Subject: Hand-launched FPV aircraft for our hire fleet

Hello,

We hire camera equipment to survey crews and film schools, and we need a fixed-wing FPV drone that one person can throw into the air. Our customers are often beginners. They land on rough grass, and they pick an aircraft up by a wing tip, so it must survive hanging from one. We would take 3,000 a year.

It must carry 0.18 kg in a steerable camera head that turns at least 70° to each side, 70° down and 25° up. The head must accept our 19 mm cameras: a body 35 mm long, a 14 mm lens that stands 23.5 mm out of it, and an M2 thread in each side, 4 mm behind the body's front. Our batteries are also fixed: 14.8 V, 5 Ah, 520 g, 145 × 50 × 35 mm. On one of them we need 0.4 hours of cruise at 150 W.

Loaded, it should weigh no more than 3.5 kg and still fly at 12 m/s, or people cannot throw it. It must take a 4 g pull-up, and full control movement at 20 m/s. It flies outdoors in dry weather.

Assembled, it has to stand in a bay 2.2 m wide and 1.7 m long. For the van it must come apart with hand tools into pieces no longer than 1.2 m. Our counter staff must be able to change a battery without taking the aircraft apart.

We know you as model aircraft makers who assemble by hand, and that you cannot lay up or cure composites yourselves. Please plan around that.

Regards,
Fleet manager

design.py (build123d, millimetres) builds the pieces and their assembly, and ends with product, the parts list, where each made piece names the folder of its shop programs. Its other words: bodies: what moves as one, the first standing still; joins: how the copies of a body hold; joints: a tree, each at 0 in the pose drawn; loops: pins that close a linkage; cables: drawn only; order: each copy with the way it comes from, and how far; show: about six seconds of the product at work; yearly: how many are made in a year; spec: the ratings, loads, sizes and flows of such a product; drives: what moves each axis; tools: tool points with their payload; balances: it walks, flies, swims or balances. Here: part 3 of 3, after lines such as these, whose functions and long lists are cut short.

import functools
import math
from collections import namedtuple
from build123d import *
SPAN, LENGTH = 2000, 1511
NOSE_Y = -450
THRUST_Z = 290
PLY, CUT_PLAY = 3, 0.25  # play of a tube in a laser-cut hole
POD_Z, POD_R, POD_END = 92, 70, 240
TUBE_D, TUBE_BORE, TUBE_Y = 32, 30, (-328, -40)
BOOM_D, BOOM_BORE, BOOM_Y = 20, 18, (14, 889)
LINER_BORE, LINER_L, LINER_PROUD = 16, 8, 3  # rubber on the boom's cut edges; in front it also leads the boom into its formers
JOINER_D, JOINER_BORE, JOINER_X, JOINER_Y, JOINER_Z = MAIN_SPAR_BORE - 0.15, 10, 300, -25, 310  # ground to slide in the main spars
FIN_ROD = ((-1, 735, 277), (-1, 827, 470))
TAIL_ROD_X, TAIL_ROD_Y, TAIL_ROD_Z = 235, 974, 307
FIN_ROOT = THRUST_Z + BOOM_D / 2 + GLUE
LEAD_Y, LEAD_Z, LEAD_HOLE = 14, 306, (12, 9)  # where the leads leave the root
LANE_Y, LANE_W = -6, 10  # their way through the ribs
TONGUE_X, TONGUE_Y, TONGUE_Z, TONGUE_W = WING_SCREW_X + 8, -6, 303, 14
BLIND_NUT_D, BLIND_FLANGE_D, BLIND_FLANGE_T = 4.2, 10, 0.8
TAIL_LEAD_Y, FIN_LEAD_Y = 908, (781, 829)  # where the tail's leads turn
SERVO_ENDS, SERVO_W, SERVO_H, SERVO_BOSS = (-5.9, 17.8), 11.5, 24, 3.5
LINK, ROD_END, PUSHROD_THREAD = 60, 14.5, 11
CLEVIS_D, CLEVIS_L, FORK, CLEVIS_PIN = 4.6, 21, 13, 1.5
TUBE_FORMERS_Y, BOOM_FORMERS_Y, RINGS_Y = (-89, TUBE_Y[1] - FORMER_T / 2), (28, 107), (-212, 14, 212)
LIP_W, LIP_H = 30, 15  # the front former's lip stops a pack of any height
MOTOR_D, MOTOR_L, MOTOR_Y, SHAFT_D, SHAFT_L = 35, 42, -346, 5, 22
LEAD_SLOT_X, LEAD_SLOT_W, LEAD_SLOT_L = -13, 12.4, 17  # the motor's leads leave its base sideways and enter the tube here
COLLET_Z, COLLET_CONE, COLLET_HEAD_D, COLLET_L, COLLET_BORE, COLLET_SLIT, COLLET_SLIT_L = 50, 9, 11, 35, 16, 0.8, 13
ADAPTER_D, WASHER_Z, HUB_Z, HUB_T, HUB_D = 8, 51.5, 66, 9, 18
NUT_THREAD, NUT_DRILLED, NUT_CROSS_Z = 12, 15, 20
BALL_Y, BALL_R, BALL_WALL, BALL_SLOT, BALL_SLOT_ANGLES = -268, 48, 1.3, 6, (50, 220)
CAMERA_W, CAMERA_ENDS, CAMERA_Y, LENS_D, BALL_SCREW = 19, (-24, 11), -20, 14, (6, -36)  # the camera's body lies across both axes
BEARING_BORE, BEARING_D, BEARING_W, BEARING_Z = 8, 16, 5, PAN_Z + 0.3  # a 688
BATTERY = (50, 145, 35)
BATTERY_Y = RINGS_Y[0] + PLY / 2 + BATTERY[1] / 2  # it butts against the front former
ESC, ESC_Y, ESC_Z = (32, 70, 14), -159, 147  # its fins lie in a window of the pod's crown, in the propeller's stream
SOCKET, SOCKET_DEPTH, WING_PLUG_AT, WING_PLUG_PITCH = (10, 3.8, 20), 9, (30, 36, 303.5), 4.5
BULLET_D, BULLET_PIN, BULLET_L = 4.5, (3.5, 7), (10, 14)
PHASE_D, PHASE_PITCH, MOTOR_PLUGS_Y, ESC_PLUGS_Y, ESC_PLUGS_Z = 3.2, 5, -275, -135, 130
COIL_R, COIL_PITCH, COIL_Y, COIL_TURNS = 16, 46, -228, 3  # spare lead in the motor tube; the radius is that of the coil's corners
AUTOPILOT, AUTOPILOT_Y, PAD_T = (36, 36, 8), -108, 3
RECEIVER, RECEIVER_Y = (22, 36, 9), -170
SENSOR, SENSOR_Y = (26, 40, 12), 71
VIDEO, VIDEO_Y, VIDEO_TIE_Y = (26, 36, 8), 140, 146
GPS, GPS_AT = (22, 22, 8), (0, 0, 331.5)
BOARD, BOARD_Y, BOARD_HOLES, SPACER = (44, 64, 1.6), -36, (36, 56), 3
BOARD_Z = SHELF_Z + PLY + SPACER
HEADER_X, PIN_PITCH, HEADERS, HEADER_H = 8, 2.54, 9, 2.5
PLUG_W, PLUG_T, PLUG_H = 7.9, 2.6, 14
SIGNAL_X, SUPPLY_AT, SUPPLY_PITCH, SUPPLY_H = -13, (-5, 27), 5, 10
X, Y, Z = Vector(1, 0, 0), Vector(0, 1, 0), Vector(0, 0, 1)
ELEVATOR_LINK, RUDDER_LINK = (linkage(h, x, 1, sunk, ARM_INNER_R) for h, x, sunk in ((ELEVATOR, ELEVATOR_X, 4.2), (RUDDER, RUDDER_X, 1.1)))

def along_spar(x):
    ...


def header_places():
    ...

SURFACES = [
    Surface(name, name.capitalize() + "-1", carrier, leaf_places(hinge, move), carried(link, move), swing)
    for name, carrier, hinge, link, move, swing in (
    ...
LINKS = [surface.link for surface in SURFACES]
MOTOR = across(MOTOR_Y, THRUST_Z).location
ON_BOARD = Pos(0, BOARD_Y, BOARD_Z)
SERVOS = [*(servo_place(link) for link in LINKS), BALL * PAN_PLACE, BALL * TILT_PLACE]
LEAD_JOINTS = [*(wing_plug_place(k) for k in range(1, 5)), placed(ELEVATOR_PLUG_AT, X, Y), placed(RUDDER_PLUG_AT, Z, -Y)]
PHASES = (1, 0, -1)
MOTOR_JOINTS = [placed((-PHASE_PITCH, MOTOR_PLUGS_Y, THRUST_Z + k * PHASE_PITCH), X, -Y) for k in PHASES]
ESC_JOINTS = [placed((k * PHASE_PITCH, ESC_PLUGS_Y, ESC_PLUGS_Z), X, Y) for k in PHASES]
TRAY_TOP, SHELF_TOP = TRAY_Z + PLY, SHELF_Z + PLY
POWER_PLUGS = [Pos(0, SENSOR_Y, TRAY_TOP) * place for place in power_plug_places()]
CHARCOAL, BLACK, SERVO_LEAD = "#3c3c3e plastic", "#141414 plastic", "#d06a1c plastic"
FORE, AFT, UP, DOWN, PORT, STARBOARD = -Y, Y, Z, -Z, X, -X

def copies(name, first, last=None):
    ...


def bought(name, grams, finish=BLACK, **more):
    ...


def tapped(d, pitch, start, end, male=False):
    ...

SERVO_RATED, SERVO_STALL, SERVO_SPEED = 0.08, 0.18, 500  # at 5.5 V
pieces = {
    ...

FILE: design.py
    "Phase socket": bought("3.5 mm bullet socket 60 A, sleeved", 0.9),
    **{name: bought("cable tie 3.6 x 150", 0.4, material="PA6") for name in ("Controller tie", "Transmitter tie")},
    "Boom liner": bought(f"rubber sleeve {BOOM_BORE} x {LINER_BORE} x {LINER_L}", 0.5, "black rubber", material="rubber"),
    "Speed controller": bought("sealed brushless speed controller 60 A, 14.8 V, with heat sink, current limit and low-voltage cut-off", 60),
    "Autopilot": bought("autopilot 30.5 mm with gyros, accelerometers and barometer, 5 V 1 W", 10),
    "Autopilot pad": bought("self-adhesive foam pad 30 x 30 x 3", 0.5, "grey foam", material="foam"),
    "Radio receiver": bought("2.4 GHz radio receiver 5 V 0.3 W", 7),
    "Video transmitter": bought("5.8 GHz video transmitter with heat sink, fan and aerial, 5 V 3 W", 20, "aluminium"),
    "Satellite receiver": bought("cased GNSS receiver with patch aerial, 5 V 0.2 W", 8, CHARCOAL),
    "Servo header": bought("pin header 1 x 3, 2.54 mm", 0.2),
    "Board spacer": bought("nylon spacer 4 x 2.2 x 3", 0.05, "white plastic"),
    "Magnet": {"bought": "MAGNET 8x3"},
    **{name: {"bought": "BEARING 688"} for name in ("Pan bearing inner ring", "Pan bearing outer ring")},
    "Blind nut": bought("M3 blind nut for plywood", 0.6, "zinc steel", material="steel DC01", threads=[tapped(3, 0.5, [0, 0, BLIND_FLANGE_T], [0, 0, 0.2 - PLY])]),
    **{name: {"bought": "TAPPING 2.2x6.5", "finish": "blackened steel"} for name in ("Collar screw", "Lid screw", "Ball screw")},
    # But for the two wing screws, every machine screw without a nylon-insert nut goes in with a thread lock that is safe on plastics.
    **{name: {"bought": "ISO7045 M2x5"} for name in ("Servo screw", "Camera screw")},

    "Lug screw": {"bought": "ISO7045 M2x4"},
    "Saddle screw": {"bought": "ISO7045 M2x12"},
    **{name: {"bought": "ISO4762 M3x12", "finish": "blackened steel"} for name in ("Mount screw", "Base screw")},
    "Motor screw with thread lock": {"bought": "ISO4762 M3x8"},
    "Wing screw": {"bought": "ISO4762 M3x8", "finish": "blackened steel"},
    "Boom bolt": {"bought": "ISO4762 M3x50", "finish": "blackened steel"},
    "Boom washer": {"bought": "ISO7089 M3"},
    "Board screw": {"bought": "ISO4762 M2x10"},
    **{name: {"bought": "ISO4032 M2"} for name in ("Board nut", "Rod nut")},
    **{name: {"bought": "ISO10511 M3"} for name in ("Base nut", "Boom nut")},
}
pieces["Collet"]["threads"] = [tapped(ADAPTER_D, 1.25, [0, 0, COLLET_L], [0, 0, COLLET_L - NUT_THREAD], male=True)]
pieces["Spinner nut"]["threads"] = [tapped(ADAPTER_D, 1.25, [0, 0, 0], [0, 0, NUT_THREAD])]
pieces["Pushrod"]["threads"] = [tapped(2, 0.4, [0, 0, z], [0, 0, z + way * PUSHROD_THREAD], male=True) for z, way in ((0, 1), (LINK - 2 * ROD_END, -1))]
pieces["Clevis"]["threads"] = [tapped(2, 0.4, [CLEVIS_L, 0, 0], [FORK, 0, 0])]

bodies = {
    "airframe": ["Side plate-1"],
    "propeller": ["Motor rotor-1", "Collet-1", "Drive washer-1", "Propeller-1", "Spinner nut-1"],
    "camera yoke": ["Camera yoke-1", "Servo case-7", "Servo case-8", *copies("Lug screw", 1, 4), "Pan saddle-1", *copies("Saddle screw", 1, 2), "Pan bearing outer ring-1"],
    "camera ball": ["Port ball half-1", "Starboard ball half-1", "Ball screw-1", "Camera-1", *copies("Camera screw", 1, 2), "Servo output-8", "Servo screw-8"],
}
joints = [
    {"name": "propeller", "type": "hinge", "on": "airframe", "moves": "propeller", "at": [0, MOTOR_Y - MOTOR_L / 2, THRUST_Z], "axis": FORE},
    {"name": "camera pan", "type": "hinge", "on": "airframe", "moves": "camera yoke", "at": [0, BALL_Y, POD_Z + BEARING_Z + BEARING_W / 2], "axis": UP, "range": [-80, 80]},
    {"name": "camera tilt", "type": "hinge", "on": "camera yoke", "moves": "camera ball", "at": [0, BALL_Y, POD_Z], "axis": STARBOARD, "range": [-80, 30]},
]
drives = [
    {"joint": "propeller", "by": ["Motor stator-1", "Motor rotor-1"], "rated": 0.43, "peak": 0.58, "speed": 10500 * 6},  # at 45 A and at 60 A
    {"joint": "camera pan", "by": ["Servo output-7", "Servo case-7"], "rated": SERVO_RATED, "peak": SERVO_STALL, "speed": SERVO_SPEED},
    {"joint": "camera tilt", "by": ["Servo case-8", "Servo output-8"], "rated": SERVO_RATED, "peak": SERVO_STALL, "speed": SERVO_SPEED},
]
loops, joins, fitting = [], [], {}
RINGS = ["Front former-1", *copies("Ring former", 1, 2)]
LEAD_PLUGS = [*copies("Wing lead plug", 1, 4), *copies("Tail lead plug", 1, 2)]


def join(kind, first, *others):
    joins.extend([first, other, kind] for other in others)


def put(names, way=None, travel=None, **more):
    names = [names] if isinstance(names, str) else list(names)
    return {"put": names, **({"from": way, "travel": travel} if way else {}), **more}


def group(name, *steps):
    return {"group": name, "steps": list(steps)}


leaf_count = 0
for k, (name, piece, carrier, leaves, link, swing) in enumerate(SURFACES, 1):
    fixed, moving = (copies(half, leaf_count + 1, leaf_count + len(leaves)) for half in ("Fixed leaf", "Moving leaf"))
    leaf_count += len(leaves)
    clevises, keepers, nuts = (copies(part, 2 * k - 1, 2 * k) for part in ("Clevis", "Clevis keeper", "Rod nut"))
    stiffener = ["Elevator tube-1"] * (name == "elevator")
    top = Plane(leaves[0]).z_dir
    axis = link.aft.cross(-top).normalized()
    axis = link.span * math.copysign(1, link.span.dot(axis))
    lever = (link.horn_pin - link.hinge).length / (link.arm_pin - link.shaft).length
    bodies[name] = [piece, f"Horn-{k}", *stiffener, *moving]
    bodies[f"{name} arm"] = [f"Servo output-{k}", f"Servo arm-{k}", f"Servo screw-{k}"]
    bodies[f"{name} rod"] = [f"Pushrod-{k}", *nuts, *clevises, *keepers]
    joints += [
        {"name": name, "type": "hinge", "on": "airframe", "moves": name, "at": link.hinge, "axis": axis, "range": swing},
        {"name": f"{name} servo", "type": "hinge", "on": "airframe", "moves": f"{name} arm", "at": link.shaft, "axis": axis},
        {"name": f"{name} rod", "type": "hinge", "on": f"{name} arm", "moves": f"{name} rod", "at": link.arm_pin, "axis": axis},
    ]
    loops.append({"between": [f"{name} rod", name], "at": link.horn_pin, "axis": axis})
    drives.append({"joint": name, "by": [f"Servo case-{k}", f"Servo output-{k}"],
                   "rated": round(SERVO_RATED * lever, 3), "peak": round(SERVO_STALL * lever, 3), "speed": round(SERVO_SPEED / lever)})
    join("glue", carrier, *fixed)
    join("glue", piece, f"Horn-{k}", *stiffener, *moving)
    if k > 4:
        join("glue", carrier, f"Servo case-{k}")
    for fork, keeper_copy in zip(clevises, keepers):
        join("press", keeper_copy, fork)
    servo = group(f"{name} servo", put([f"Servo case-{k}", f"Servo output-{k}"]), put(f"Servo arm-{k}", link.span, 8), put(f"Servo screw-{k}", link.span, 8))
    rod_ends = (link.arm_pin - link.horn_pin, link.horn_pin - link.arm_pin)
    rod_set = group(f"{name} rod", put(f"Pushrod-{k}"), *(put(copy, way, 12) for pair in (nuts, clevises, keepers) for copy, way in zip(pair, rod_ends)))
    box = [put(f"Servo box-{k}", link.out, 20)] if k <= 4 else []
    lid = [put(f"Servo lid-{k}", link.out, 20), put(copies("Lid screw", 4 * k - 3, 4 * k), link.out, 10)] if k <= 4 else []
    hinged = group(name, put(piece), *(put(copy, DOWN, 8) for copy in stiffener), put(f"Horn-{k}", link.out, 10), *(put(pair, FORE, 16) for pair in zip(fixed, moving)))
    fitting[name] = [*box, servo, put(f"@{name} servo", link.out, 25), *lid, hinged, put(f"@{name}", AFT, 70), rod_set, put(f"@{name} rod", link.out, 15)]

for k, side in enumerate(("Port", "Starboard"), 1):
    wing, cover, fuselage, fairing = f"{side} wing-1", f"{side} spar cover-1", f"{side} fuselage-1", f"{side} tail fairing-1"
    join("glue", wing, cover, f"Root rib-{k}", f"Main spar-{k}", f"Outer spar-{k}", f"Rear pin-{k}", f"Nut plate-{k}", f"Servo box-{k}", f"Servo box-{k + 2}")
    join("glue", f"Root rib-{k}", f"Main spar-{k}", f"Rear pin-{k}", f"Nut plate-{k}")
    join("glue", f"Main spar-{k}", f"Joiner stop-{k}", f"Outer spar-{k}")
    join("glue", f"Nut plate-{k}", f"Blind nut-{k}")
    join("glue", f"Side plate-{k}", *copies("Tube former", 1, 2), *copies("Boom former", 1, 2), *RINGS, "Wing tongue-1", "Controller bridge-1", f"Boom washer-{k}")
    join("glue", fuselage, f"Side plate-{k}", *RINGS, "Motor tube-1", "Skid-1", *copies("End ring", 1, 2), *copies("Magnet", 2 * k - 1, 2 * k))
    join("glue", f"Hatch-{k}", *copies("Magnet", 2 * k + 3, 2 * k + 4))
    join("glue", fairing, "Tail boom-1", "Fin-1")
    join("glue", f"Tail former-{k}", "Tail boom-1", *copies("Tail stay", 1, 2), "Tailplane-1")
for k in range(1, 5):
    join("magnet", f"Magnet-{k}", f"Magnet-{k + 4}")
for k in range(1, HEADERS + 1):
    join("solder", f"Servo header-{k}", "Servo board-1")
    join("press", f"Servo plug-{k}", f"Servo header-{k}")  # sprung contacts that part by hand
join("glue", "Port fuselage-1", "Starboard fuselage-1", "Satellite receiver-1")
join("glue", "Port tail fairing-1", "Starboard tail fairing-1")
join("glue", "Tube former-2", "Tube stop-1")
join("glue", "Motor tube-1", *copies("Tube former", 1, 2))
join("glue", "Tail boom-1", *copies("Boom liner", 1, 2), *copies("Tail stay", 1, 2), "Fin rod-1")
# Power module and receiver are held by double-sided tape, and peel off for service
join("glue", "Battery tray-1", *RINGS, "Current sensor-1")
join("glue", "Shelf-1", *RINGS[:2], "Autopilot pad-1", "Radio receiver-1")
join("glue", "Autopilot pad-1", "Autopilot-1")
join("glue", "Tailplane-1", *copies("Tail stay", 1, 2), "Tailplane rod-1")
join("glue", "Fin-1", "Fin rod-1", "Tailplane-1")
join("press", "Pan bearing outer ring-1", "Pan saddle-1")
join("press", "Gimbal base-1", "Pan bearing inner ring-1")
join("tie", "Transmitter tie-1", "Video transmitter-1", "Battery tray-1")
for tie_copy in copies("Controller tie", 1, 2):
    join("tie", tie_copy, "Speed controller-1", "Controller bridge-1")
join("clamp", "Motor mount-1", "Motor tube-1")
join("clamp", "Collet-1", "Motor rotor-1")  # the spinner nut shuts it through the washer's cone, with no screw across the slit
join("press", "Current sensor-1", "Battery plug-1", "Controller plug-1")  # this and the next two: sprung contacts that part by hand
for k, plug_copy in enumerate(LEAD_PLUGS, 1):
    join("press", plug_copy, f"Lead socket-{k}")
    join("press", f"Phase plug-{k}", f"Phase socket-{k}")
for strap_copy in copies("Battery strap", 1, 2):
    join("tie", strap_copy, "Battery-1", "Battery tray-1")


def plugged(plug, socket, place):
    """A plug is pushed into its socket in the hand, and the pair is then stowed."""
    return group(plug, put(socket), put(plug, Plane(place).z_dir, 10))


def lead_joint(k, **way):
    return [plugged(LEAD_PLUGS[k - 1], f"Lead socket-{k}", LEAD_JOINTS[k - 1]), put(f"@{LEAD_PLUGS[k - 1]}", **way)]


def phase_joints(first, places, way, travel):
    return [step for k, place in enumerate(places, first) for step in (plugged(f"Phase plug-{k}", f"Phase socket-{k}", place), put(f"@Phase plug-{k}", way, travel))]


def wing_steps(k, side, outward):
    """The leads are plugged while the wing stands 80 out on the joiner; then it is pushed home and screwed to the tongue."""
    return [
        group(f"{side} spar", put(f"Main spar-{k}"), put(f"Joiner stop-{k}", -outward, JOINER_X)),
        group(f"{side} nut", put(f"Nut plate-{k}"), put(f"Blind nut-{k}", UP, 6)),
        group(f"{side} wing", put(f"{side.capitalize()} wing-1"), put(f"@{side} spar", DOWN, 30), put([f"Outer spar-{k}", f"Rear pin-{k}"], DOWN, 30), put(f"@{side} nut", DOWN, 30),
              put(f"{side.capitalize()} spar cover-1", DOWN, 30), put(f"Root rib-{k}", -outward, 60), *fitting[f"{side} flap"], *fitting[f"{side} aileron"]),
        *(step for n in (k, k + 2) for step in lead_joint(n, path=[FORE * 13, outward * 60])),
        put(f"@{side} wing", outward, JOINER_X),
        put(f"Wing screw-{k}", DOWN, 25),
    ]


# Extension leads are laid in the motor tube, the boom and the frame while these are open
order = [
    put("Side plate-2"),
    put([*copies("Tube former", 1, 2), *copies("Boom former", 1, 2), "Wing tongue-1"], PORT, 130),
    put("Tube stop-1", PORT, 45),
    put("Side plate-1", PORT, 100),
    put("Boom washer-1", PORT, 5),
    put("Boom washer-2", STARBOARD, 5),
    put(RINGS, DOWN, 30),
    put("Controller bridge-1", UP, 8),
    group("shelf", put("Servo board-1"), put(copies("Servo header", 1, HEADERS), UP, 10), put(copies("Board spacer", 1, 4), DOWN, 6), put("Shelf-1", DOWN, 10),
          put(copies("Board screw", 1, 4), DOWN, 14), put(copies("Board nut", 1, 4), UP, 6)),
    put("@shelf", path=[UP * 3.5, FORE * 250]),
    put(copies("Servo plug", 1, HEADERS), path=[UP * 60, FORE * 220]),
    put("Battery tray-1", path=[UP * (PLY + LIP_H + 0.5), AFT * 450]),
    put("Gimbal base-1", FORE, 20),
    put(copies("Base screw", 1, 2), FORE, 14),
    put(copies("Base nut", 1, 2), AFT, 8),
    group("pan saddle", put("Pan saddle-1"), put(["Pan bearing inner ring-1", "Pan bearing outer ring-1"], DOWN, 16)),
    group("camera ball",
          put("Camera yoke-1"),
          put(["Servo case-7", "Servo output-7"], UP, 22), put(copies("Lug screw", 1, 2), UP, 10),
          put(["Servo case-8", "Servo output-8"], PORT, 22), put(copies("Lug screw", 3, 4), PORT, 10),
          put("@pan saddle", UP, 14), put(copies("Saddle screw", 1, 2), UP, 14),
          put("Port ball half-1", PORT, 40), put("Servo screw-8", PORT, 22),
          put("Camera-1", path=[STARBOARD * 10, DOWN * 22, STARBOARD * 45]), put("Starboard ball half-1", STARBOARD, 40),
          put(["Camera screw-1", "Ball screw-1"], PORT, 45), put("Camera screw-2", STARBOARD, 45)),
    put("@camera ball", path=[DOWN * 9.5, FORE * 70]),
    put("Servo screw-7", UP, 16),
    put("Motor tube-1", FORE, 70),
    put(["Autopilot pad-1", "Radio receiver-1", "Current sensor-1", "Video transmitter-1"], PORT, 60),
    put("Transmitter tie-1", in_place="threaded"),
    put("Autopilot-1", PORT, 60),
    put("Speed controller-1", UP, 20),
    put(copies("Controller tie", 1, 2), in_place="threaded"),
    put("Controller plug-1", path=[UP * 9, PORT * 70]),
    put("Port fuselage-1", PORT, 110),
    put("Starboard fuselage-1", STARBOARD, 110),
    put("Satellite receiver-1", UP, 15),
    put("Skid-1", DOWN, 10),
    put(copies("Magnet", 1, 2), PORT, 12),
    put(copies("Magnet", 3, 4), STARBOARD, 12),
    put("End ring-1", FORE, 90),
    put("End ring-2", AFT, 20),
    *(step for k, place in enumerate(ESC_JOINTS, 4) for step in (plugged(f"Phase plug-{k}", f"Phase socket-{k}", place), put(f"@Phase plug-{k}", path=[DOWN * 6, PORT * 90]))),
    group("tail",
          put("Tail boom-1"), put("Boom liner-1", FORE, 8), put("Tail former-1", AFT, 45), put("Tail former-2", AFT, 20), put("Boom liner-2", AFT, 8),
          put(copies("Tail stay", 1, 2), AFT, 45),
          group("tailplane", put("Tailplane-1"), put("Tailplane rod-1", DOWN, 20)), put("@tailplane", UP, 15),
          put("Fin-1", UP, 20), put("Fin rod-1", Vector(FIN_ROD[0]) - Vector(FIN_ROD[1]), 220),
          put("Port tail fairing-1", PORT, 40), put("Starboard tail fairing-1", STARBOARD, 40),
          *fitting["elevator"], *lead_joint(5, way=DOWN, travel=15), *fitting["rudder"], *lead_joint(6, way=STARBOARD, travel=15)),
    put("@tail", AFT, 180),
    put("Boom bolt-1", PORT, 95),
    put("Boom nut-1", STARBOARD, 50),
    put("Wing joiner-1", PORT, JOINER_X + 80),
    *wing_steps(1, "port", PORT),
    *wing_steps(2, "starboard", STARBOARD),
    put("Dome-1", FORE, 70),
    put("Collar-1", FORE, 100),
    put("Rear cap-1", AFT, 10),
    put("Collar-2", AFT, 60),
    put(["Collar screw-1", "Collar screw-3"], PORT, 10),
    put(["Collar screw-2", "Collar screw-4"], STARBOARD, 10),
    *phase_joints(1, MOTOR_JOINTS, FORE, 80),  # drawn out of the tube for this, with the motor in the other hand
    group("motor", put(["Motor stator-1", "Motor rotor-1"]), put("Motor mount-1", AFT, 10), put(copies("Motor screw with thread lock", 1, 4), AFT, 55)),
    put("@motor", FORE, 50),
    put(copies("Mount screw", 1, 2), PORT, 15),
    put("Battery-1", path=[AFT * 55, PORT * 110]),
    put(copies("Battery strap", 1, 2), in_place="threaded"),
    put("Collet-1", FORE, 20),
    put("Drive washer-1", FORE, 40),
    put("Propeller-1", FORE, 30),
    put("Spinner nut-1", FORE, 20),
    put("Battery plug-1", path=[FORE * 8, PORT * 90]),  # makes the motor live, so it waits until no hand is needed at the propeller
    *(step for k, way in ((1, PORT), (2, STARBOARD)) for step in (
        group(f"hatch {k}", put(f"Hatch-{k}"), put(copies("Magnet", 2 * k + 3, 2 * k + 4), -way, 8)), put(f"@hatch {k}", way, 40))),
]


def cable(d, finish, *corners):
    """A cable along straight runs with rounded corners; a corner is a point on the airframe, or (body, point)."""
    on, points = zip(*((c[0], Vector(c[1])) if isinstance(c, tuple) and len(c) == 2 else ("airframe", Vector(c)) for c in corners))
    runs = [b - a for a, b in zip(points, points[1:])]
    room = [run.length * (0.9 if k in (0, len(runs) - 1) else 0.47) for k, run in enumerate(runs)]
    through = [[on[0], points[0], runs[0].normalized()]]
    for k, (a, b) in enumerate(zip(runs, runs[1:]), 1):
        reach = min(max(4.5 * d * math.tan(math.radians(a.get_angle(b)) / 2), 3 * d), room[k - 1], room[k])
        through += [[on[k], points[k] - a.normalized() * reach, a.normalized()], [on[k], points[k] + b.normalized() * reach, b.normalized()]]
    return {"d": d, "finish": finish, "through": [*through, [on[-1], points[-1], runs[-1].normalized()]]}


def servo_lead(header, *corners):
    """A flat three-core lead that ends in its plug on the servo board."""
    top = (ON_BOARD * Pos(*header_places()[header - 1], BOARD[2] + HEADER_H + PLUG_H)).position
    return cable(1.2, SERVO_LEAD, *corners, top + Z * 13, top)


def from_servo(k, run):
    """The gimbal's servos have their lead at one end, and the others at the foot."""
    at, way = (Vector(SERVO_ENDS[1], 0, 2 - SERVO_H), X) if k > len(LINKS) else (Vector(14, 0, -SERVO_H), -Z)
    return [(SERVOS[k - 1] * Pos(at + way * out)).position for out in (0, run)]


def lead_ends(k):
    """Where the lead of servo k enters its plug, and where the extension leaves the socket."""
    return [(LEAD_JOINTS[k - 1] * Pos(0, 0, z)).position for z in (PLUG_H, SOCKET_DEPTH - SOCKET[2])]


def wing_leads(k):
    """The plug stands 35 out of the wing's root; the socket's lead hangs in a loop that lets it be drawn 80 out of the fuselage."""
    (plug, socket), (start, clear) = lead_ends(k), from_servo(k, 10)
    way, lane = math.copysign(1, plug.X), 2.5 * (k > 2)
    ribs = [(clear.X - way * 14, LANE_Y, LEAD_Z), (way * (TONGUE_X + 9), LANE_Y, LEAD_Z), (way * (TONGUE_X + 6), LEAD_Y, plug.Z)] if k > 2 else [(way * 90, LEAD_Y, plug.Z)]
    loop = [(socket.X, socket.Y + 7 + lane, socket.Z), (way * 26, socket.Y + 7 + lane, 263 - lane), (way * 26, -25 - lane, 261 - lane), (way * 13, -4 - lane, 245)]
    return [cable(1.2, SERVO_LEAD, start, clear, *ribs, (plug.X, LEAD_Y, plug.Z), plug), servo_lead(k + 3, socket, *loop, (HEADER_X + 2 * way + 2, -4 - lane, 175))]


def boom_run(x):
    """Past the fin's rod and over the boom's bolt."""
    z, y = THRUST_Z + 4, BOOM_Y[0] - 7
    return [(x, BOOM_Y[1] + 7, z), (x, y, z), (x, y, 265), (HEADER_X + x / 2, y - 2, 235), (HEADER_X + x / 2, y - 2, 170)]


def tail_leads():
    (plug, socket), (start, clear), turn = lead_ends(5), from_servo(5, 5.5), ELEVATOR_LINK.shaft.Y + 8
    elevator = [cable(1.2, SERVO_LEAD, start, clear, (clear.X, turn, clear.Z), (plug.X, turn, plug.Z), plug), servo_lead(9, socket, socket - Y * 8, *boom_run(5.5))]
    (plug, socket), (fore, aft), z = lead_ends(6), FIN_LEAD_Y, FIN_ROOT + 1.5
    over_boom = [(plug.X, aft, plug.Z), (plug.X, aft, z), (plug.X, TAIL_LEAD_Y, z), (-5.5, TAIL_LEAD_Y, THRUST_Z)]
    return [*elevator, cable(1.2, SERVO_LEAD, *from_servo(6, 8), (plug.X, fore + 2, plug.Z), plug), servo_lead(8, socket, *over_boom, *boom_run(-5.5))]


def phase_leads(k, at_motor, at_esc):
    """The motor's own lead; an extension with 120 of spare lead coiled in the tube; and the speed controller's own lead."""
    (motor_plug, motor_socket), (esc_plug, esc_socket) = ([(place * Pos(0, 0, z)).position for z in (BULLET_L[0], -BULLET_L[1])] for place in (at_motor, at_esc))
    slot = [(MOTOR * Pos(x, 3.5 * k, z)).position for x, z in ((LEAD_SLOT_X, 5), (LEAD_SLOT_X - 6, -4), (LEAD_SLOT_X + 4, -LEAD_SLOT_L - 5))]
    coil = [Vector(0, COIL_Y + n * COIL_PITCH / 4, THRUST_Z) + (X * COIL_R).rotate(Axis.Y, 120 * k - 180 - 90 * n) for n in range(4 * COIL_TURNS + 1)]
    y, z, front = -17.5 + 4.5 * k, THRUST_Z + 6 * k, ESC_Y - ESC[1] / 2
    pylon_run = [(-7, TUBE_Y[1] - 25, z), (-7, y, z), (-7, y, 205), esc_plug + Y * 25]
    return [cable(PHASE_D, "black rubber", *run) for run in (
        (*slot, motor_plug - Y * 18, motor_plug),
        (motor_socket, motor_socket + Y * 10, *coil, *pylon_run, esc_plug),
        (esc_socket, (esc_socket.X, front - 11.5, ESC_PLUGS_Z), (esc_socket.X, front - 11.5, ESC_LEAD_Z), (esc_socket.X, front, ESC_LEAD_Z)),
    )]


def in_ball(body, x, y, z):
    return body, (x, BALL_Y + y, POD_Z + z)


def out_of_ball(x, bow):
    """Up through the ball's slot, close behind the pan axis, and into a loose loop behind the former that gives the 20 mm which panning takes."""
    over = [in_ball("camera yoke", x, 28.5, 44.5), in_ball("airframe", x, 41, 44.5), in_ball("airframe", x, 50, 30)]
    return [*over, (x, RINGS_Y[0] + 6, 122), (x + bow, RINGS_Y[0] + 18, 122), (x + bow, RINGS_Y[0] + 44, 122), (2 * x + bow / 7, RINGS_Y[0] + 58, 122)]


# Supply:
#   14.8 V, 60 A: battery, 12 AWG leads and XT60 plug, power module, XT60 plug, speed controller, three 14 AWG phases with bullet plugs at both ends,
#     motor (10 A in cruise, 50 A at a launch). The speed controller limits the current, and cuts the motor at 3.2 V a cell; the pack has no circuit of its own.
#   5.5 V, 6 A: the power module's servo regulator, which stays live when the speed controller cuts out, through 20 AWG leads to the XT30 socket of the servo board;
#     this feeds eight servos of 0.5 A:
#     header 1 camera pan, 2 camera tilt, 3 throttle (pulse and ground only), 4 and 5 flaps, 6 and 7 ailerons, 8 rudder, 9 elevator.
#     Each servo holds its own driver and potentiometer.
#   5 V, 3 A: the power module's other regulator to the video transmitter with its fan and the autopilot, which feeds radio receiver, satellite receiver and camera,
#     sends nine pulse lines to the servo board, and passes the camera signal on to the video transmitter.
#   There is no stop button: loss of signal cuts the motor, and the battery plug isolates everything.
PILOT_Z, PILOT_FRONT, PILOT_BACK = SHELF_TOP + PAD_T + AUTOPILOT[2] / 2, AUTOPILOT_Y - AUTOPILOT[1] / 2, AUTOPILOT_Y + AUTOPILOT[1] / 2
ESC_BACK, ESC_LEAD_Z, SENSOR_BACK, SENSOR_TOP = ESC_Y + ESC[1] / 2, ESC_Z + 4.5, SENSOR_Y + SENSOR[1] / 2, TRAY_TOP + SENSOR[2]
PACK_PLUG, ESC_PLUG = ((place * Pos(0, -9, 0)).position for place in POWER_PLUGS)
POLES = (("red rubber", 1), ("black rubber", -1))
cables = [
    *(cable(4.2, finish, (4 * pole, BATTERY_Y + BATTERY[1] / 2, 82), (4 * pole, -36, 82), (4 * pole, 0, PACK_PLUG.Z), PACK_PLUG + X * 4 * pole) for finish, pole in POLES),
    *(cable(4.2, finish, ESC_PLUG + X * 4 * pole, ESC_PLUG + Vector(4 * pole, 0, 35), (x, 45, ESC_LEAD_Z), (x, ESC_BACK, ESC_LEAD_Z)) for finish, pole in POLES for x in [2.2 * pole - 11]),
    *(lead for joint in zip(PHASES, MOTOR_JOINTS, ESC_JOINTS) for lead in phase_leads(*joint)),
    servo_lead(1, *(("camera yoke", p) for p in from_servo(7, 10.7)), *out_of_ball(0, 24), (6, PILOT_BACK, 124)),
    servo_lead(2, *(("camera yoke", p) for p in from_servo(8, 10.7)), in_ball("camera yoke", 3, 28.5, 20), *out_of_ball(3, 26), (10, PILOT_BACK, 122)),
    servo_lead(3, (10, ESC_BACK, ESC_LEAD_Z), (10, -70, ESC_LEAD_Z)),
    *(cable(1.8, finish, (x, SENSOR_Y - 10, SENSOR_TOP), (x, SENSOR_Y - 10, 128), (x, y, 128), (x, y, BOARD_Z + BOARD[2] + SUPPLY_H))
      for finish, pole in POLES for x, y in [(SUPPLY_AT[0] + pole * SUPPLY_PITCH / 2, BOARD_Y + SUPPLY_AT[1])]),
    *(lead for k in range(1, 5) for lead in wing_leads(k)),
    *tail_leads(),
    cable(1.2, "yellow plastic", *(in_ball("camera ball", x, 0, 0) for x in (-CAMERA_W / 2, -18)), in_ball("camera yoke", -18, 28.5, 0), in_ball("camera yoke", -3, 28.5, 20),
          *out_of_ball(-3, -26), (-10, -145, 121), (-10, -137, PILOT_Z), (-10, PILOT_FRONT, PILOT_Z)),
    cable(1.2, "black plastic", (0, RECEIVER_Y + RECEIVER[1] / 2, PILOT_Z - 1), (0, PILOT_FRONT, PILOT_Z - 1)),
    cable(1.6, "black plastic", (0, 3.5, GPS_AT[2]), (0, 3.5, 215), (14, -68, 146), (14, AUTOPILOT_Y + 8, 138), (14, AUTOPILOT_Y + 8, PILOT_Z + AUTOPILOT[2] / 2)),
    cable(1.2, "grey plastic", (-10, PILOT_BACK, PILOT_Z), (-10, -78, PILOT_Z), (SIGNAL_X, -66, 125), (SIGNAL_X, BOARD_Y, 125), (SIGNAL_X, BOARD_Y, BOARD_Z + BOARD[2])),
    cable(1.6, "red plastic", (6, SENSOR_Y - 10, SENSOR_TOP), (6, SENSOR_Y - 10, 120), (15, 0, 120), (15, -72, 120), (12, -80, PILOT_Z), (12, PILOT_BACK, PILOT_Z)),
    cable(1.6, "red plastic", (9, SENSOR_BACK, TRAY_TOP + 4), (9, VIDEO_Y - VIDEO[1] / 2, TRAY_TOP + 4)),
    cable(1.2, "yellow plastic", (-AUTOPILOT[0] / 2, AUTOPILOT_Y, PILOT_Z), (-27, AUTOPILOT_Y, PILOT_Z), (-27, 40, 118), (-27, VIDEO_Y - 8, TRAY_TOP + 4), (-VIDEO[0] / 2, VIDEO_Y - 8, TRAY_TOP + 4)),
]

product = {
    "name": "Sky Observer fixed-wing FPV aeroplane drone",
    "yearly": 3000,
    "pieces": pieces,
    "bodies": bodies,
    "joins": joins,
    "joints": joints,
    "loops": loops,
    "drives": drives,
    "cables": cables,
    "order": order,
    "balances": True,
    "tools": [{"on": "Camera-1", "at": [0, BALL_Y + sum(CAMERA_ENDS) / 2, POD_Z], "payload_kg": 0.18}],
    "show": [
        {"move": {"propeller": 720, "port flap": 30, "starboard flap": 30, "camera tilt": -45}, "seconds": 1.2},
        {"move": {"propeller": 1800, "elevator": -20, "camera pan": 60}, "seconds": 1.2, "steady": True},
        {"move": {"propeller": 2880, "port flap": 0, "starboard flap": 0, "port aileron": -20, "starboard aileron": 20, "rudder": 25, "elevator": 0, "camera tilt": -80},
         "seconds": 1.2, "steady": True},
        {"move": {"propeller": 3960, "port aileron": 20, "starboard aileron": -20, "rudder": -25, "elevator": 20, "camera pan": -60, "camera tilt": 20}, "seconds": 1.4, "steady": True},
        {"move": {"propeller": 4680, "port aileron": 0, "starboard aileron": 0, "rudder": 0, "elevator": 0, "camera pan": 0, "camera tilt": 0}, "seconds": 1.2},
    ],
    "spec": {
        "size": [SPAN, LENGTH, None],
        "grams": 2500,
        "volts": 14.8, "watts": 150, "run_hours": 0.4, "use": "outdoor", "rpm": 10500,  # watts in cruise; a launch takes 700
        "loads": [
            {"on": "Spinner nut-1", "newtons": 30, "way": FORE, "at": [0, NOSE_Y, THRUST_Z]},  # static thrust
            {"on": "Main spar-1", "newtons": 55, "way": UP, "at": along_spar(447)},  # one wing's lift at 4 g, at its centre
            {"on": "Tailplane rod-1", "newtons": 20, "way": DOWN, "at": [0, TAIL_ROD_Y, TAIL_ROD_Z]},  # full elevator at 20 m/s
            {"on": "Fin rod-1", "newtons": 10, "way": PORT, "at": Vector(FIN_ROD[0]) * 0.25 + Vector(FIN_ROD[1]) * 0.75},  # full rudder and sideslip at 20 m/s
        ],
    },
}
